**Five-layer cell culture flask with a vented screw cap**

**Who needs it and why**
- Laboratories that scale up adherent cells now handle five standard 175 cm² flasks at a time. They want the same culture in one disposable vessel.

**Goals**
- Five growth floors, each within 10% of 175 cm².
- 30 to 50 mL of medium per layer, filled and emptied through one opening. No layer's share may differ from the mean by more than 10%.
- Medium stays in its layer on an incubator shelf up to 3° out of level in any direction.
- The medium in every layer can be seen from outside.
- Gas reaches all five layers with the cap fully closed. The vent holds back germs to the usual 0.22 µm rating.
- The closed cap does not leak when the flask is tipped.

**Handling**
- Capped size at most 225 x 135 x 95 mm; empty mass at most 400 g.
- Stacks five high, full, without sliding apart.
- The cap comes off in three turns or fewer, and closes with a gloved hand at no more than 1.5 N m.

**Must fit**
- A 10 mL serological pipette, 9.5 mm in diameter and tapering over its last 22 mm, must reach the far wall of the top layer.

**Environment**
- Humid incubator and cold room, 4 to 40 °C, no pressure.
- Outside wiped with 70% ethanol.
- Supplied sterile to an assurance level of 10⁻⁶; used once.

**Volume and making**
- 200,000 a year.
- We are a labware firm with clean rooms. We and our suppliers cover plastics moulding, blowing and thermoforming, machining, film converting, rubber parts, printing, joining and contract sterilising.

---

**What the liquid asks for**

The hard part is the medium. One opening has to feed five floors equally, and each portion must then stay where it is. 50 mL on 175 cm² is only 2.9 mm deep, so a small tilt moves a lot of it. Mechanical loads are light: a full flask weighs about 5.7 N, so the bottom one of five carries 23 N. The cap sees 1.5 N m.

For the body I first consider one deep box with four shelves dropped in. At 1° of draft a box 78 mm deep narrows by 1.4 mm a side, so each shelf needs its own size and a seal deep inside. I choose a stack of trays instead. Each tray carries its own length of wall and closes the one below, so every seam is welded from above and three shelves are identical. A base, three shelves, a top shelf and a lid make the body.

The outline is 120.5 mm wide with 130 mm straight sides, then narrows to a 63 mm nose at 181 mm. The nose leads the medium to the neck. Inside the walls and coves the base offers 183 cm² and each shelf 171 cm².

**Sharing and keeping five portions**

Five filling openings would share exactly, but the brief allows one. Pouring over the trays' front edges would fill them unevenly. I let the liquid level itself: the flask stands on its rear end, and the layers become five compartments side by side. Each shelf has a port against the right wall, centred 18 mm from the rear, about 5.5 x 6 mm.

At 30 mL a layer the liquid stands 30,000 / (10.1 x 115.5) = 26 mm above the rear wall. The port's upper edge is at 19 mm, so it is covered and the levels equalise. The user then tilts the flask 45° away from the ports. At 50 mL each portion is a triangle of 50,000 / 10.1 = 4,950 mm², with legs of about 100 mm. The port lies beyond a leg of 120 mm, so the portions are parted. There is no valve. Laid flat from that tilt, each portion spreads on its own floor.

A barrier across the front of each shelf and a collar round the port keep it there. The barrier's middle, 46 mm wide, and the collar stand 8.5 mm above the floor. A 3° tilt raises the liquid at the farthest corner by at most 96 x tan 3° = 5.0 mm. With 2.9 mm of depth that makes 8.0 mm, just below the edge. The base has no port or barrier, since nothing lies under it.

Ahead of the barriers the shelves are open, which makes one shaft for gas and pouring. The lowered middle and the collar stop 1.6 mm below the next floor, so gas can pass. The barrier's ends stop 0.5 mm below it.

**Pitch, roof and pipette**

The pitch is 12.1 mm: a 2 mm floor and 10.1 mm of clear height. A pitch of 11 mm would leave 9 mm, less than the pipette's body. A pitch of 15 mm would add 14.5 mm and bring the capped flask to 98.8 mm, over the limit.

The top compartment must match the others when upright, so the lid's roof is low at the rear. The neck needs more room, so the roof rises by 15.3 mm toward the front. A pipette resting on the top barrier drops 8.5 mm in about 136 mm, a slope of 3.6°. I give the roof that slope from 28 to 55 mm off the rear, then a steeper ramp up to 90 mm. The pipette's body passes with a few tenths of a millimetre to spare.

The neck's axis lies 6 mm above the lid's seam, and its lower part sits in a cradle in the top shelf. A neck wholly above the seam would make each flask about 6 mm taller.

**Clear trays, welded**

The six body pieces are medical polystyrene: clear, stiff, and a good growth surface once plasma treated. It softens near 100 °C, so steam is out and the bagged flask is irradiated. Floors and walls are 2 mm. Floors and roof come to about 220 cm³ and walls to 85 cm³, or 320 g at 1.05 g/cm³; barriers, neck and cap bring it to 335 g. At 3 mm the flask would near 500 g.

Thermoforming could make a plain tray, but a sheet cannot carry a fine groove on one side and a sharp tongue on the other. At 200,000 flasks, and 600,000 plain shelves, injection moulding suits the body and the cap. It asks for even walls, 1° of draft and coves round the floors. Each body piece is pin gated in a shallow dimple near the nose, away from the seams.

Adhesive would put another substance next to the cells, so I weld ultrasonically. Each tray's rim has a groove 1 mm wide and 0.5 mm deep. The tongue above is 0.7 mm wide with a bead 0.45 mm high. The bead holds 0.16 mm² of plastic and the play beside the tongue is 0.15 mm², so the melt fills the groove on the level seams. A flange 0.5 mm proud and 1.6 mm high gives the joint width. It also means that the upright flask stands on its rear flanges, a footing about 52 mm deep.

**Closing the neck and letting it breathe**

A separate gasket would seal, but it is one more piece beside the medium. I mould a thin plug ring into the polypropylene cap. The plug is 22.25 mm and the neck's bore 22 mm, each held to ±0.07 mm, so the interference is 0.11 to 0.39 mm. The ring is 0.7 mm thick against a neck wall of 1.4 mm in a stiffer plastic, so the ring does most of the yielding. The plug grips 1.6 mm before the neck's rim lands on the cap's ceiling and stops it.

The thread is 27.5 x 3.5 mm, single start, engaged over 8.75 mm: 2.5 turns. A 2 mm pitch would need more than four. Sixty-four ribs give a glove its grip.

Ten 1.8 mm holes lead to a bought 0.22 µm hydrophobic membrane, 19 mm across. I specify an acrylic copolymer on a polypropylene backing, because PTFE suffers under irradiation. It is heat sealed to a seat inside the plug, clear of the turning neck.

**Stacking and assembly**

Six ribs under the base, 1 mm high, drop inside the lid's rim with about 0.5 mm of play a side. They stay at least 0.2 mm off the roof, so the rim takes the load. The cap rises 4.3 mm above the body but lies ahead of the nose, clear of the flask above.

The five floors are plasma treated first. Three shelves are welded on the base one at a time, then the top shelf and the lid. The body is leak tested through the neck. The membrane is sealed into the cap, the cap is screwed on, and the flask is bagged and irradiated.

**Check against the brief**

- Floors: met, 171 and 183 cm² against 157.5 to 192.5. The total of 867 cm² is 1% under five single flasks.
- 30 to 50 mL through one opening: filling is met by the port levels above. How much stays behind the barriers after pouring is to be tested.
- Equal shares: to be tested. At 250 mL the top portion runs in under the ramp; I estimate 5% over the mean.
- 3° out of level: to be tested. The drawn sizes leave 0.4 mm in hand at the worst corner even for a top portion 5% over 50 mL, but a warped floor could take that, and then the barrier's middle and the collar must rise. Much beyond 3° it spills into the base, so the flask must be carried at the dividing tilt.
- Visible medium: met, all walls are clear.
- Gas to all layers: to be tested, since it depends on the 1.6 mm gaps.
- Germ barrier: to be tested. The membrane has the 0.22 µm rating, but its heat seal and the plug are in the same barrier.
- Leak-tight cap: to be tested, also at 4 °C, where the plug shrinks more than the neck.
- Size: met, 203.6 x 120.5 x 84.3 mm within 225 x 135 x 95. Mass: met, 335 g of 400.
- Stack of five: met. 23 N on about 600 mm² of rim is 0.04 MPa, where polystyrene bears some 40, and the ribs locate each flask.
- Cap: 2.5 turns of the three allowed, met. Closing torque is estimated at 1.3 N m, to be tested. At 1.5 N m the neck's thinnest section sees about 2 MPa in shear. The plug adds a lasting hoop tension, which must be worked out before release.
- Pipette: to be tested. It reaches the rear wall on the drawn sizes, but with only tenths of a millimetre to spare, which warp in the mouldings could use up. Larger pipettes stop at the roof's slope.
- 40 °C: met, as polystyrene softens near 100 °C and polypropylene melts near 160 °C. 4 °C: not shown for the cap, since polypropylene turns brittle near 0 °C and more so once irradiated. It needs a radiation-stabilised grade and a cold drop test. Ethanol wiping of the stressed neck: to be tested.
- Sterility: to be validated after irradiation.
- 200,000 a year: suited to moulding. Plasma treatment still needs a supplier or a line of its own.

The seam I trust least is the lid's, where it dips under the neck. The horn cannot press straight above it, so the vibration must travel round the neck. Nor does the melt fill the groove on the cradle's flanks: the tongue, pressed straight down, sinks as little as 0.45 x 6/14 = 0.19 mm into it there. That part of the tongue and bead must be reshaped. The leak test has to prove each seam.

design.py (build123d, millimetres) builds the pieces and their assembly, and ends with product, the parts list, where each made piece names the folder of its shop programs. Its other words: bodies: what moves as one, the first standing still; joins: how the copies of a body hold; joints: a tree, each at 0 in the pose drawn; holds_by: the pair that keeps a setting, or hand, or load; stops: copies that meet at the end of a range; order: each copy with the way it comes from, and how far; show: about six seconds of the product at work; comes_out: pulls right out; carries: the load of its use; yearly: how many are made in a year; spec: the ratings, loads, sizes and flows of such a product; tolerances: datums, sizes and fits that matter, by piece.

FILE: design.py
"""Five-layer cell culture flask: six welded polystyrene mouldings and a vented screw cap."""
from math import atan2, degrees, radians, tan

from build123d import *


# Outline of the seam flanges: the rear at y = 0, the nose toward -y
WIDTH, LENGTH, HEIGHT = 120.5, 181, 80
SIDE, NOSE = 130, 63  # length of the straight sides, width of the nose
REAR_R, SHOULDER_R, NOSE_R = 9, 5, 10
CORNERS = [(WIDTH / 2, 0), (-WIDTH / 2, 0), (-WIDTH / 2, -SIDE), (-NOSE / 2, -LENGTH), (NOSE / 2, -LENGTH), (WIDTH / 2, -SIDE)]
WALL, DRAFT, COVE = 2, 1, 1
PITCH, SHELVES = 12.1, 4
MARK_Y, MARK_D, MARK_H = -156, 3, 0.2  # the gate's dimple under each floor and on the roof
ON_FLOOR = (Align.CENTER, Align.CENTER, Align.MIN)

# Seams: a tongue in a groove. The weld melts the tongue's bead, which fills the play beside it; the bead is drawn unmelted, in the groove's floor
FLANGE, FLANGE_H = 0.5, 1.6  # how far it stands out from the wall, and its height
INNER, MID_WALL = FLANGE + WALL, FLANGE + WALL / 2
SEAM = 1.3  # from the outline in to the middle of the groove
GROOVE_W, GROOVE_H, TONGUE_W, BEAD_H = 1, 0.5, 0.7, 0.45  # the widths are at the groove's floor
SEAM_LEAN = tan(radians(5))  # the draft of both
GROOVE_MOUTH, TONGUE_ROOT = GROOVE_W + 2 * GROOVE_H * SEAM_LEAN, TONGUE_W + 4 * GROOVE_H * SEAM_LEAN
GROOVE = [(-GROOVE_MOUTH / 2, 0), (-GROOVE_W / 2, -GROOVE_H), (GROOVE_W / 2, -GROOVE_H), (GROOVE_MOUTH / 2, 0)]
# The tongue as its bead first touches the groove's floor; the weld takes it straight down by BEAD_H, under the neck too
TONGUE = [(-TONGUE_ROOT / 2, BEAD_H + GROOVE_H), (-TONGUE_W / 2, BEAD_H - GROOVE_H), (0, -GROOVE_H),
          (TONGUE_W / 2, BEAD_H - GROOVE_H), (TONGUE_ROOT / 2, BEAD_H + GROOVE_H)]

# Base: six ribs, which drop inside the rim of the flask below
FOOT_H, FOOT_W, FOOT_INSET = 1, 1.5, 3.6
FOOT_LEAD, FOOT_LEAD_H = 0.5, 0.3  # the bevel that finds the rim
FOOT_GAP = 8  # each rib is so much shorter than its side

# Shelves: heights are from the underside
BARRIER_Y, BARRIER_T, BARRIER_H = -162, 1.6, 11.6  # it stops short of the floor above
WEIR_W, DAM_H = 46, 10.5  # the barrier's lowered middle passes gas and the pipette; the port's collar is as high
SWEEP_L, SWEEP_H, SWEEP_R = 4, 1.4, 20  # the floor sweeps up to the barrier
PORT_Y, PORT_W, COLLAR_T = -18, 6, 1.5  # mixing port against the right wall
PORT_REACH = 5.5

# Lid
LID_Z = FOOT_H + (SHELVES + 1) * PITCH
LID_H = HEIGHT - LID_Z
RAMP_REAR, RAMP_FRONT, RAMP_R = -55, -90, 35
EASE_Y, EASE_H = -28, 1.7  # the low roof rises to the ramp at the slope of a 10 mL pipette, 9.5 across, that lies on the weir
PAD_Y, PAD_W, PAD_L, PAD_R = -146.5, 35, 12.5, 1  # the shallow pad sunk in the roof
RIM_R, WELL_R = 0.3, 0.3  # outer edge and inner root of the stacking rim
FOOT_CLEAR = 0.2  # a stacked flask bears on the rim alone, its ribs so far off the roof
ROOF_H = LID_H - FOOT_H - FOOT_CLEAR - WALL  # underside of the high roof
NECK_Z = 67.5
AXIS_H = NECK_Z - LID_Z
PLATE_W, PLATE_OUT = 39, 0.3  # the plate steps the lid's edge up to the neck's axis
CRADLE_R, CRADLE_PLAY = 14, 0.1  # the seam dips under the neck, where only the bead bears
NECK_D, BORE = 24.8, 22
MOUTH_D, MOUTH_L = 23, 4  # the flared mouth leads the plug in and clears its stiff root
BORE_BEVEL = 20  # the bore's ceiling slopes down to the roof's underside
THREAD_D, THREAD_PITCH, TURNS = 27.5, 3.5, 2.5  # the maker's own right-hand thread
THREAD_L = TURNS * THREAD_PITCH

# Cap
CAP_D, CAP_H, CAP_Y = 33.6, 20, -183.6  # CAP_Y: its mouth, when shut
CAP_WALL, CAP_DRAFT, CAP_EDGE_R = 2, 1.5, 0.6
BAND_H, BAND_T = 2, 0.7  # the plain band at its mouth
RIBS, RIB_W, RIB_H, RIB_NOSE = 64, 1, 0.6, 2  # grip ribs; they run out over RIB_NOSE
RECESS_D, RECESS_H, PANEL_T = 22.6, 1, 1.6
VENTS, VENT_D, VENT_CIRCLE = 10, 1.8, 13.6
DIMPLE_D, DIMPLE_H, PIP_D = 4, 0.4, 1.1  # the central dimple, and the pip that the gate leaves in it
PLUG_T, PLUG_H, PLUG_PRESS = 0.7, 5.4, 0.25  # the springy ring that seals in the bore, pressed on its diameter
PLUG_LEAD, PLUG_LEAD_H = 0.3, 0.8  # the bevel at its tip
SEAL_BAND = 0.07  # plug and bore are each held to this either way, so that every cap seals in every neck
MEMBRANE_D, MEMBRANE_T, SEAT_D, AIR_SPACE = 19, 0.2, 16, 0.6
PILOT_D, PILOT_H = MEMBRANE_D + 0.3, 0.3  # centres the membrane, and keeps the sealing tool off the plug
BOSS_D, RING_D, RING_W, BACKING_H = 5.5, 10, 0.8, 0.4  # behind the membrane
CEILING = CAP_H - CAP_WALL
SEAT_Z = CAP_H - RECESS_H - PANEL_T - AIR_SPACE
RIM_Y = CAP_Y - CEILING  # the neck's rim stops the cap


def plan(inset=0):
    """The flask's outline, drawn in by inset."""
    with BuildSketch() as outline:
        Polygon(*CORNERS, align=None)
        for y, radius in ((0, REAR_R), (-SIDE, SHOULDER_R), (-LENGTH, NOSE_R)):
            fillet(outline.vertices().filter_by_position(Axis.Y, y - 0.1, y + 0.1), radius)
        if inset:
            offset(amount=-inset)
    return outline.face()


def drafted(shape, z0, z1, lean=0, at=0):
    """A flat shape raised from z0 to z1. It has its size at height at, and its sides lean in by lean degrees going up."""
    with BuildPart() as block:
        extrude(Pos(0, 0, z0) * shape, z1 - z0, dir=(0, 0, 1))
        if lean:
            draft(block.faces().sort_by(Axis.Z)[1:-1], Plane.XY.offset(at), lean)
    return block.part


def round_seam(section, z):
    """A tongue or groove all round the seam at height z."""
    with BuildPart() as run:
        with BuildSketch(Plane.YZ):
            with Locations((SEAM - LENGTH, z)):
                Polygon(*section, align=None)
        sweep(path=Pos(0, 0, z) * plan(SEAM).outer_wire())
    return run.part


def round_neck(section, z):
    """The same where the seam at height z dips under the neck."""
    with BuildPart() as run:
        with BuildSketch(Plane.YZ):
            with Locations((SEAM - LENGTH, z + AXIS_H - CRADLE_R)):
                Polygon(*section, align=None)
        revolve(axis=Axis((0, 0, z + AXIS_H), (0, 1, 0)))
        split(bisect_by=Plane.XY.offset(z + BEAD_H), keep=Keep.BOTTOM)
    return run.part


def cradle(z, radius=CRADLE_R, depth=2 * INNER):
    """A round about the neck's axis over the seam at height z, reaching depth each way from the nose."""
    return Pos(0, -LENGTH, z + AXIS_H) * Rot(90, 0, 0) * Cylinder(radius, 2 * depth, mode=Mode.PRIVATE)


def tray_wall():
    """One layer's wall, with its flange and groove."""
    with BuildPart() as wall:
        add(drafted(plan(FLANGE), 0, PITCH, -DRAFT, PITCH))
        add(drafted(plan(), PITCH - FLANGE_H, PITCH))
        add(drafted(plan(INNER), 0, PITCH, -DRAFT, PITCH), mode=Mode.SUBTRACT)
        add(round_seam(GROOVE, PITCH), mode=Mode.SUBTRACT)
    return wall.part


def growth_edges(tray):
    """Round the top of a tray's floor, which has 171 cm2 on a shelf and 183 in the base."""
    floor = tray.faces().filter_by_position(Axis.Z, WALL - 0.1, WALL + SWEEP_H).filter_by(lambda face: face.normal_at().Z > 0.5)
    return [edge for edge in floor.edges() if edge in (tray.faces() - floor).edges()]


def make_base():
    with BuildPart() as base:
        add(tray_wall())
        add(drafted(plan(MID_WALL), 0, WALL))
        fillet(growth_edges(base), COVE)
        fillet(base.edges().group_by(Axis.Z)[0], FLANGE)
        with BuildSketch():
            for side in plan(FOOT_INSET).edges().filter_by(GeomType.LINE):
                with Locations(side @ 0.5):
                    SlotOverall(side.length - FOOT_GAP, FOOT_W, rotation=degrees(atan2((side % 0).Y, (side % 0).X)))
        extrude(amount=FOOT_LEAD_H - FOOT_H, taper=3 * DRAFT)
        extrude(base.faces().group_by(Axis.Z)[0], FOOT_LEAD_H, taper=degrees(atan2(FOOT_LEAD, FOOT_LEAD_H)))
        with Locations((0, MARK_Y)):
            Hole(MARK_D / 2, MARK_H)
    return base.part


def make_shelf():
    with BuildSketch() as port:
        with Locations((WIDTH / 2 - INNER, PORT_Y)):
            SlotOverall(2 * PORT_REACH, PORT_W)
    with BuildSketch() as collar:
        offset(port.face(), COLLAR_T)
    back, lean = BARRIER_Y + BARRIER_T, BARRIER_H * tan(radians(DRAFT))
    with BuildPart() as shelf:
        # Barrier, and the floor behind it; the shaft ahead stays open
        with BuildSketch(Plane.YZ) as side:
            Polygon((0, 0), (0, WALL), (back + SWEEP_L, WALL), (back, WALL + SWEEP_H), (back - lean, BARRIER_H),
                    (BARRIER_Y + lean, BARRIER_H), (BARRIER_Y, 0), align=None)
            fillet(side.vertices().sort_by_distance((back + SWEEP_L, WALL))[0], SWEEP_R)
        extrude(amount=WIDTH / 2, both=True)
        with BuildSketch(Plane.XZ.offset(-BARRIER_Y)):
            with Locations((0, DAM_H)):
                Trapezoid(WEIR_W, PITCH - DAM_H, 135, align=(Align.CENTER, Align.MIN))
        extrude(amount=2 * BARRIER_T, both=True, mode=Mode.SUBTRACT)
        # Mixing port, in a collar that keeps the pool on its shelf
        add(drafted(collar.face(), 0, DAM_H, DRAFT))
        add(drafted(port.face(), 0, DAM_H, -DRAFT), mode=Mode.SUBTRACT)
        add(drafted(plan(MID_WALL), 0, PITCH), mode=Mode.INTERSECT)
        add(tray_wall())
        fillet(growth_edges(shelf), COVE)
        add(round_seam(TONGUE, -BEAD_H))
        with Locations((0, MARK_Y)):
            Hole(MARK_D / 2, MARK_H)
    return shelf.part


def make_top_shelf():
    with BuildPart() as shelf:
        add(make_shelf())
        # The flange and its groove dip under the neck
        with BuildSketch(Plane.XZ.offset(LENGTH)):
            with Locations((0, PITCH + AXIS_H)):
                Circle(CRADLE_R + FLANGE_H)
            split(bisect_by=Plane.XZ.offset(FLANGE_H - PITCH))
        extrude(amount=-INNER)
        add(cradle(PITCH), mode=Mode.SUBTRACT)
        add(round_neck(GROOVE, PITCH), mode=Mode.SUBTRACT)
    return shelf.part


def under_roof(rise=0):
    """All that lies under the roof, or under a face so far above its underside."""
    with BuildPart() as room:
        with BuildSketch(Plane.YZ) as side:
            Polygon((PITCH, -PITCH), (PITCH, 0), (EASE_Y, 0), (RAMP_REAR, EASE_H), (RAMP_FRONT, ROOF_H),
                    (RIM_Y, ROOF_H), (RIM_Y, -PITCH), align=None)
            fillet(side.vertices().filter_by_position(Axis.X, RAMP_FRONT - 1, EASE_Y + 1), RAMP_R)
            if rise:
                offset(amount=rise, kind=Kind.INTERSECTION)
        extrude(amount=WIDTH, both=True)
    return room.part


def roof_edges(hollow, up):
    """Where the roof meets the wall in a hollow that lies under it (up = 1) or over it (-1)."""
    roof = hollow.faces().filter_by(lambda face: up * face.normal_at().Z > 0.5)
    return [edge for edge in roof.edges() if edge in (hollow.faces() - roof).edges()]


def neck_plate():
    """The plate round the lower half of the neck, which lies in the top shelf's cradle."""
    depth = INNER + FLANGE
    with BuildPart() as plate:
        with BuildSketch(Plane.XZ.offset(LENGTH - depth)):
            with Locations((0, AXIS_H)):
                Circle(CRADLE_R - CRADLE_PLAY)
            split(bisect_by=Plane.XZ)
            Trapezoid(PLATE_W, AXIS_H, 90 - 3 * DRAFT, align=(Align.CENTER, Align.MIN))
        extrude(amount=depth + PLATE_OUT)
        draft(plate.faces().sort_by(Axis.Y)[0], Plane.XY.offset(AXIS_H), -DRAFT)
    return plate.part


def neck_bore():
    """From the rim in through the nose wall: the flared mouth, the land on which the plug seals, then draft."""
    land, end = RIM_Y + PLUG_H, INNER + FLANGE + COVE - LENGTH
    with BuildPart() as bore:
        with BuildSketch(Plane.XY.offset(AXIS_H)):
            Polygon((0, RIM_Y), (MOUTH_D / 2, RIM_Y), (BORE / 2, RIM_Y + MOUTH_L), (BORE / 2, land),
                    (BORE / 2 - (end - land) * tan(radians(DRAFT)), end), (0, end), align=None)
        revolve(axis=Axis((0, 0, AXIS_H), (0, 1, 0)))
        split(bisect_by=Plane((0, end, ROOF_H + COVE / 4), z_dir=(0, tan(radians(BORE_BEVEL)), 1)), keep=Keep.BOTTOM)
    return bore.part


def make_lid():
    flank = (THREAD_D - NECK_D) / 2
    with BuildPart() as room:
        add(drafted(plan(INNER), -PITCH, LID_H, DRAFT))
        add(under_roof(), mode=Mode.INTERSECT)
        fillet(roof_edges(room, 1), COVE)
    with BuildPart() as well:
        add(drafted(plan(INNER), 0, LID_H + WALL, -DRAFT / 2))
        add(under_roof(WALL), mode=Mode.SUBTRACT)
        fillet(roof_edges(well, -1), WELL_R)
    with BuildPart() as lid:
        add(drafted(plan(FLANGE), 0, LID_H, DRAFT))
        fillet(lid.edges().group_by(Axis.Z)[-1], RIM_R)
        add(drafted(plan(), 0, FLANGE_H))
        add(round_seam(TONGUE, -BEAD_H))
        add(neck_plate())
        add(round_neck(TONGUE, -BEAD_H))
        # The room under the roof, and the well over it inside the stacking rim
        add(room.part, mode=Mode.SUBTRACT)
        add(well.part, mode=Mode.SUBTRACT)
        with Locations((0, MARK_Y, ROOF_H + WALL)):
            Hole(MARK_D / 2, MARK_H)
        with BuildSketch(Plane.XY.offset(ROOF_H + WALL)):
            with Locations((0, PAD_Y)):
                RectangleRounded(PAD_W, PAD_L, PAD_R)
        extrude(amount=-MARK_H, mode=Mode.SUBTRACT)
        # Neck and thread
        with BuildSketch(Plane.XY.offset(AXIS_H)):
            Polygon((0, MID_WALL - LENGTH), (0, RIM_Y), (NECK_D / 2, RIM_Y), (NECK_D / 2, CAP_Y - THREAD_L - flank), (THREAD_D / 2, CAP_Y - THREAD_L),
                    (THREAD_D / 2, CAP_Y), (NECK_D / 2, CAP_Y + flank), (NECK_D / 2, MID_WALL - LENGTH), align=None)
        revolve(axis=Axis((0, 0, AXIS_H), (0, 1, 0)))
        add(neck_bore(), mode=Mode.SUBTRACT)
    return lid.part


def make_cap():
    root_r, plug_r, panel = CAP_D / 2 - BAND_T, (BORE + PLUG_PRESS) / 2, CAP_H - RECESS_H
    top_r = root_r - tan(radians(CAP_DRAFT)) * (CAP_H - BAND_H)
    with BuildPart() as cap:
        with BuildSketch(Plane.XZ) as section:
            Polygon((THREAD_D / 2, 0), (CAP_D / 2, 0), (CAP_D / 2, BAND_H), (root_r, BAND_H), (top_r, CAP_H), (RECESS_D / 2, CAP_H), (RECESS_D / 2, panel),
                    (0, panel), (0, SEAT_Z + AIR_SPACE), (SEAT_D / 2, SEAT_Z + AIR_SPACE), (SEAT_D / 2, SEAT_Z),
                    (PILOT_D / 2, SEAT_Z), (PILOT_D / 2, SEAT_Z - PILOT_H), (plug_r - PLUG_T, SEAT_Z - PILOT_H),
                    (plug_r - PLUG_T, CEILING - PLUG_H), (plug_r - PLUG_LEAD, CEILING - PLUG_H), (plug_r, CEILING - PLUG_H + PLUG_LEAD_H),
                    (plug_r, CEILING), (THREAD_D / 2, CEILING), align=None)
            fillet(section.vertices().group_by(Axis.Y)[-1].sort_by(Axis.X)[-1], CAP_EDGE_R)
        revolve(axis=Axis.Z)
        # Grip ribs
        with BuildPart(mode=Mode.PRIVATE) as rib:
            for z, r in ((BAND_H, root_r), (CAP_H - RIB_NOSE, top_r), (CAP_H - CAP_EDGE_R, top_r - 0.75 * RIB_H)):
                with BuildSketch(Plane.XY.offset(z)):
                    with Locations((r, 0)):
                        Ellipse(RIB_H, RIB_W / 2)
            loft(ruled=True)
        with PolarLocations(0, RIBS):
            add(rib.part)
        # A boss and a ring back the membrane when it bulges; both are round about the axis, so that the core can unscrew
        with BuildSketch(Plane.XY.offset(SEAT_Z + AIR_SPACE)):
            Circle(RING_D / 2)
            Circle(RING_D / 2 - RING_W, mode=Mode.SUBTRACT)
            Circle(BOSS_D / 2)
        extrude(amount=-BACKING_H)
        with Locations((0, 0, panel)):
            with PolarLocations(VENT_CIRCLE / 2, VENTS):
                Hole(VENT_D / 2, PANEL_T)
            Hole(DIMPLE_D / 2, DIMPLE_H)
            Cylinder(PIP_D / 2, DIMPLE_H, align=(Align.CENTER, Align.CENTER, Align.MAX))
    return cap.part


def make_membrane():
    with BuildPart() as membrane:
        Cylinder(MEMBRANE_D / 2, MEMBRANE_T, align=ON_FLOOR)
    return membrane.part


if __name__ == "__main__":
    shelf = make_shelf()
    assembly = Compound(children=[
        Location((0, 0, FOOT_H)) * make_base(),  # Base tray-1
        *[Location((0, 0, FOOT_H + n * PITCH)) * shelf for n in range(1, SHELVES)],  # Shelf
        Location((0, 0, LID_Z - PITCH)) * make_top_shelf(),  # Top shelf-1
        Location((0, 0, LID_Z)) * make_lid(),  # Lid-1
        Location((0, CAP_Y, NECK_Z), (90, 0, 0)) * make_cap(),  # Cap-1
        Location((0, CAP_Y - SEAT_Z + MEMBRANE_T, NECK_Z), (90, 0, 0)) * make_membrane(),  # Vent membrane-1
    ])

STACK = ["Base tray-1", *(f"Shelf-{n}" for n in range(1, SHELVES)), "Top shelf-1", "Lid-1"]
CLEAR = {"material": "PS medical", "finish": "clear"}  # the five floors are also plasma treated, and the bagged flask irradiated
NECK_THREAD = {"male": True, "d": THREAD_D, "pitch": THREAD_PITCH, "from": [0, CAP_Y - THREAD_L, AXIS_H], "to": [0, CAP_Y, AXIS_H]}
CAP_THREAD = {"male": False, "d": THREAD_D, "pitch": THREAD_PITCH, "from": [0, 0, 0], "to": [0, 0, CEILING]}  # it runs out at the core's end
FREE, OPEN = 360 * TURNS, 360 * 5.5  # the thread lets go at FREE; from there the cap is pulled straight off, not turned
PLUG_IN = 360 * (PLUG_H - PLUG_LEAD_H - MOUTH_L * (1 - PLUG_PRESS / (MOUTH_D - BORE))) / THREAD_PITCH  # the plug grips over the last half turn
EMPTY, FULL = 3.3, 5.7  # weight in N, without and with 250 mL
ON_CAP = {"joint": "cap", "grip": "Cap-1", "at": [CAP_D / 2, CAP_Y - CAP_H / 2, NECK_Z], "hold": "Shelf-2", "by": [["Cap-1", "Lid-1"]], "source": "worked"}
# Moves of the whole flask have no joint: tilts run in degrees, and their curves give the weight on the hand, not its moment
ON_BODY = {"grip": "Shelf-2", "at": [WIDTH / 2, -SIDE / 2, LID_Z / 2], "by": ["weight"], "source": "worked"}

product = {
    "name": "Five-layer cell culture flask with vent cap",
    "yearly": 200000,
    "pieces": {
        "Base tray": {"folder": "base_tray", **CLEAR},
        "Shelf": {"folder": "shelf", **CLEAR},
        "Top shelf": {"folder": "top_shelf", **CLEAR},
        "Lid": {"folder": "lid", **CLEAR, "threads": [NECK_THREAD]},
        "Cap": {"folder": "cap", "material": "PP medical", "finish": "#185a58 plastic", "threads": [CAP_THREAD]},
        "Vent membrane": {"bought": "hydrophobic acrylic copolymer filter membrane 0.22 um on PP backing, radiation stable, disc 19",
                          "material": "PP", "finish": "white plastic", "grams": 0.03},
    },
    "tolerances": {
        "Cap": {"features": [{"at": [(BORE + PLUG_PRESS) / 2, 0, CEILING - MOUTH_L], "size": [-SEAL_BAND, SEAL_BAND]}]},
        "Lid": {"features": [{"at": [BORE / 2, RIM_Y + (MOUTH_L + PLUG_H) / 2, AXIS_H], "size": [-SEAL_BAND, SEAL_BAND]}]},
    },
    "bodies": {"flask": STACK, "cap": ["Cap-1", "Vent membrane-1"]},
    "joins": [*([upper, lower, "weld"] for lower, upper in zip(STACK, STACK[1:])),  # ultrasonic
              ["Vent membrane-1", "Cap-1", "weld"]],  # heat sealed
    "joints": [{"name": "cap", "type": "screw", "on": "flask", "moves": "cap", "at": [0, CAP_Y, NECK_Z], "axis": [0, -1, 0],
                "pitch": THREAD_PITCH, "range": [0, OPEN], "comes_out": True, "holds_by": ["Cap-1", "Lid-1"]}],
    "stops": [{"joint": "cap", "at": 0, "between": ["Cap-1", "Lid-1"]}],
    "order": [
        {"put": STACK[:1]},
        *({"put": [copy], "from": [0, 0, 1], "travel": 20} for copy in STACK[1:]),
        {"group": "vent cap", "steps": [{"put": ["Cap-1"]}, {"put": ["Vent membrane-1"], "from": [0, 1, 0], "travel": 25}]},
        {"put": ["@vent cap"], "from": [0, -1, 0], "travel": 25},  # its last 2.5 turns are screwed on
    ],
    "show": [{"move": {"cap": OPEN}, "seconds": 3}, {"move": {"cap": 0}, "seconds": 3}],
    "carries": [{"on": ["Lid-1"], "newtons": 4 * FULL}],  # four full flasks stacked on it
    "spec": {
        "size": [WIDTH, CAP_H - CAP_Y, NECK_Z + CAP_D / 2], "grams": 335,
        "mates": [],  # neck, cap and stacking rim have the maker's own sizes
        "wetted": [*STACK, "Cap-1", "Vent membrane-1"], "meets": ["water", "ethanol"], "range_c": [4, 40],  # ethanol only as a wipe outside
        "loads": [{"joint": "cap", "newton_metres": 1.5}],
        # Medium runs from the neck to each of the five layers while the flask stands on its rear wall
        "flows": [{"of": "water", "bar": 0, "in": [0, CAP_Y, NECK_Z], "out": [0, -SIDE / 2, FOOT_H + (n + 0.5) * PITCH]} for n in range(SHELVES + 1)],
        "acts": [
            {"act": "lift", **ON_BODY, "from": 0, "to": 100, "curve": [[0, 0], [1, EMPTY], [100, EMPTY]]},
            {"act": "stand it on its rear wall", **ON_BODY, "at": [0, -LENGTH, LID_Z / 2], "from": 0, "to": 90, "curve": [[0, 1.6], [45, 0.6], [65, 0], [90, -0.7]]},
            {"act": "screw cap open", **ON_CAP, "from": 0, "to": FREE, "curve": [[0, 0], [3, 700], [25, 500], [60, 470], [PLUG_IN, 15], [FREE, 10]]},
            {"act": "pipette in through the neck", "mate": "serological pipette", "hold": "Shelf-2", "at": [0, RIM_Y, NECK_Z], "from": 0, "to": 198,
             "by": ["sliding on barrier and roof"], "curve": [[0, 0], [150, 0.1], [195, 0.5], [198, 2]], "source": "estimated"},
            {"act": "screw cap close", **ON_CAP, "from": FREE, "to": 0, "curve": [[FREE, 10], [PLUG_IN, 15], [60, 560], [25, 560], [0, 1300]]},
            {"act": "tilt toward the ports to mix, and back to level", **ON_BODY, "from": 0, "to": 45, "curve": [[0, FULL], [45, FULL]]},
            {"act": "tilt away from the ports to divide", **ON_BODY, "from": 0, "to": 45, "curve": [[0, FULL], [45, FULL]]},
            {"act": "lay it flat from the tilt", **ON_BODY, "from": 0, "to": 90, "curve": [[0, FULL], [89, FULL], [90, 0]]},
            {"act": "stack it in the rim of another", "mate": "five-layer flask", **ON_BODY, "from": 20, "to": 0, "curve": [[20, FULL], [FOOT_H, FULL], [0, 0]]},
            {"act": "pour, roof down", **ON_BODY, "from": 0, "to": 135, "curve": [[0, FULL], [80, FULL], [135, EMPTY]]},
        ],
    },
}
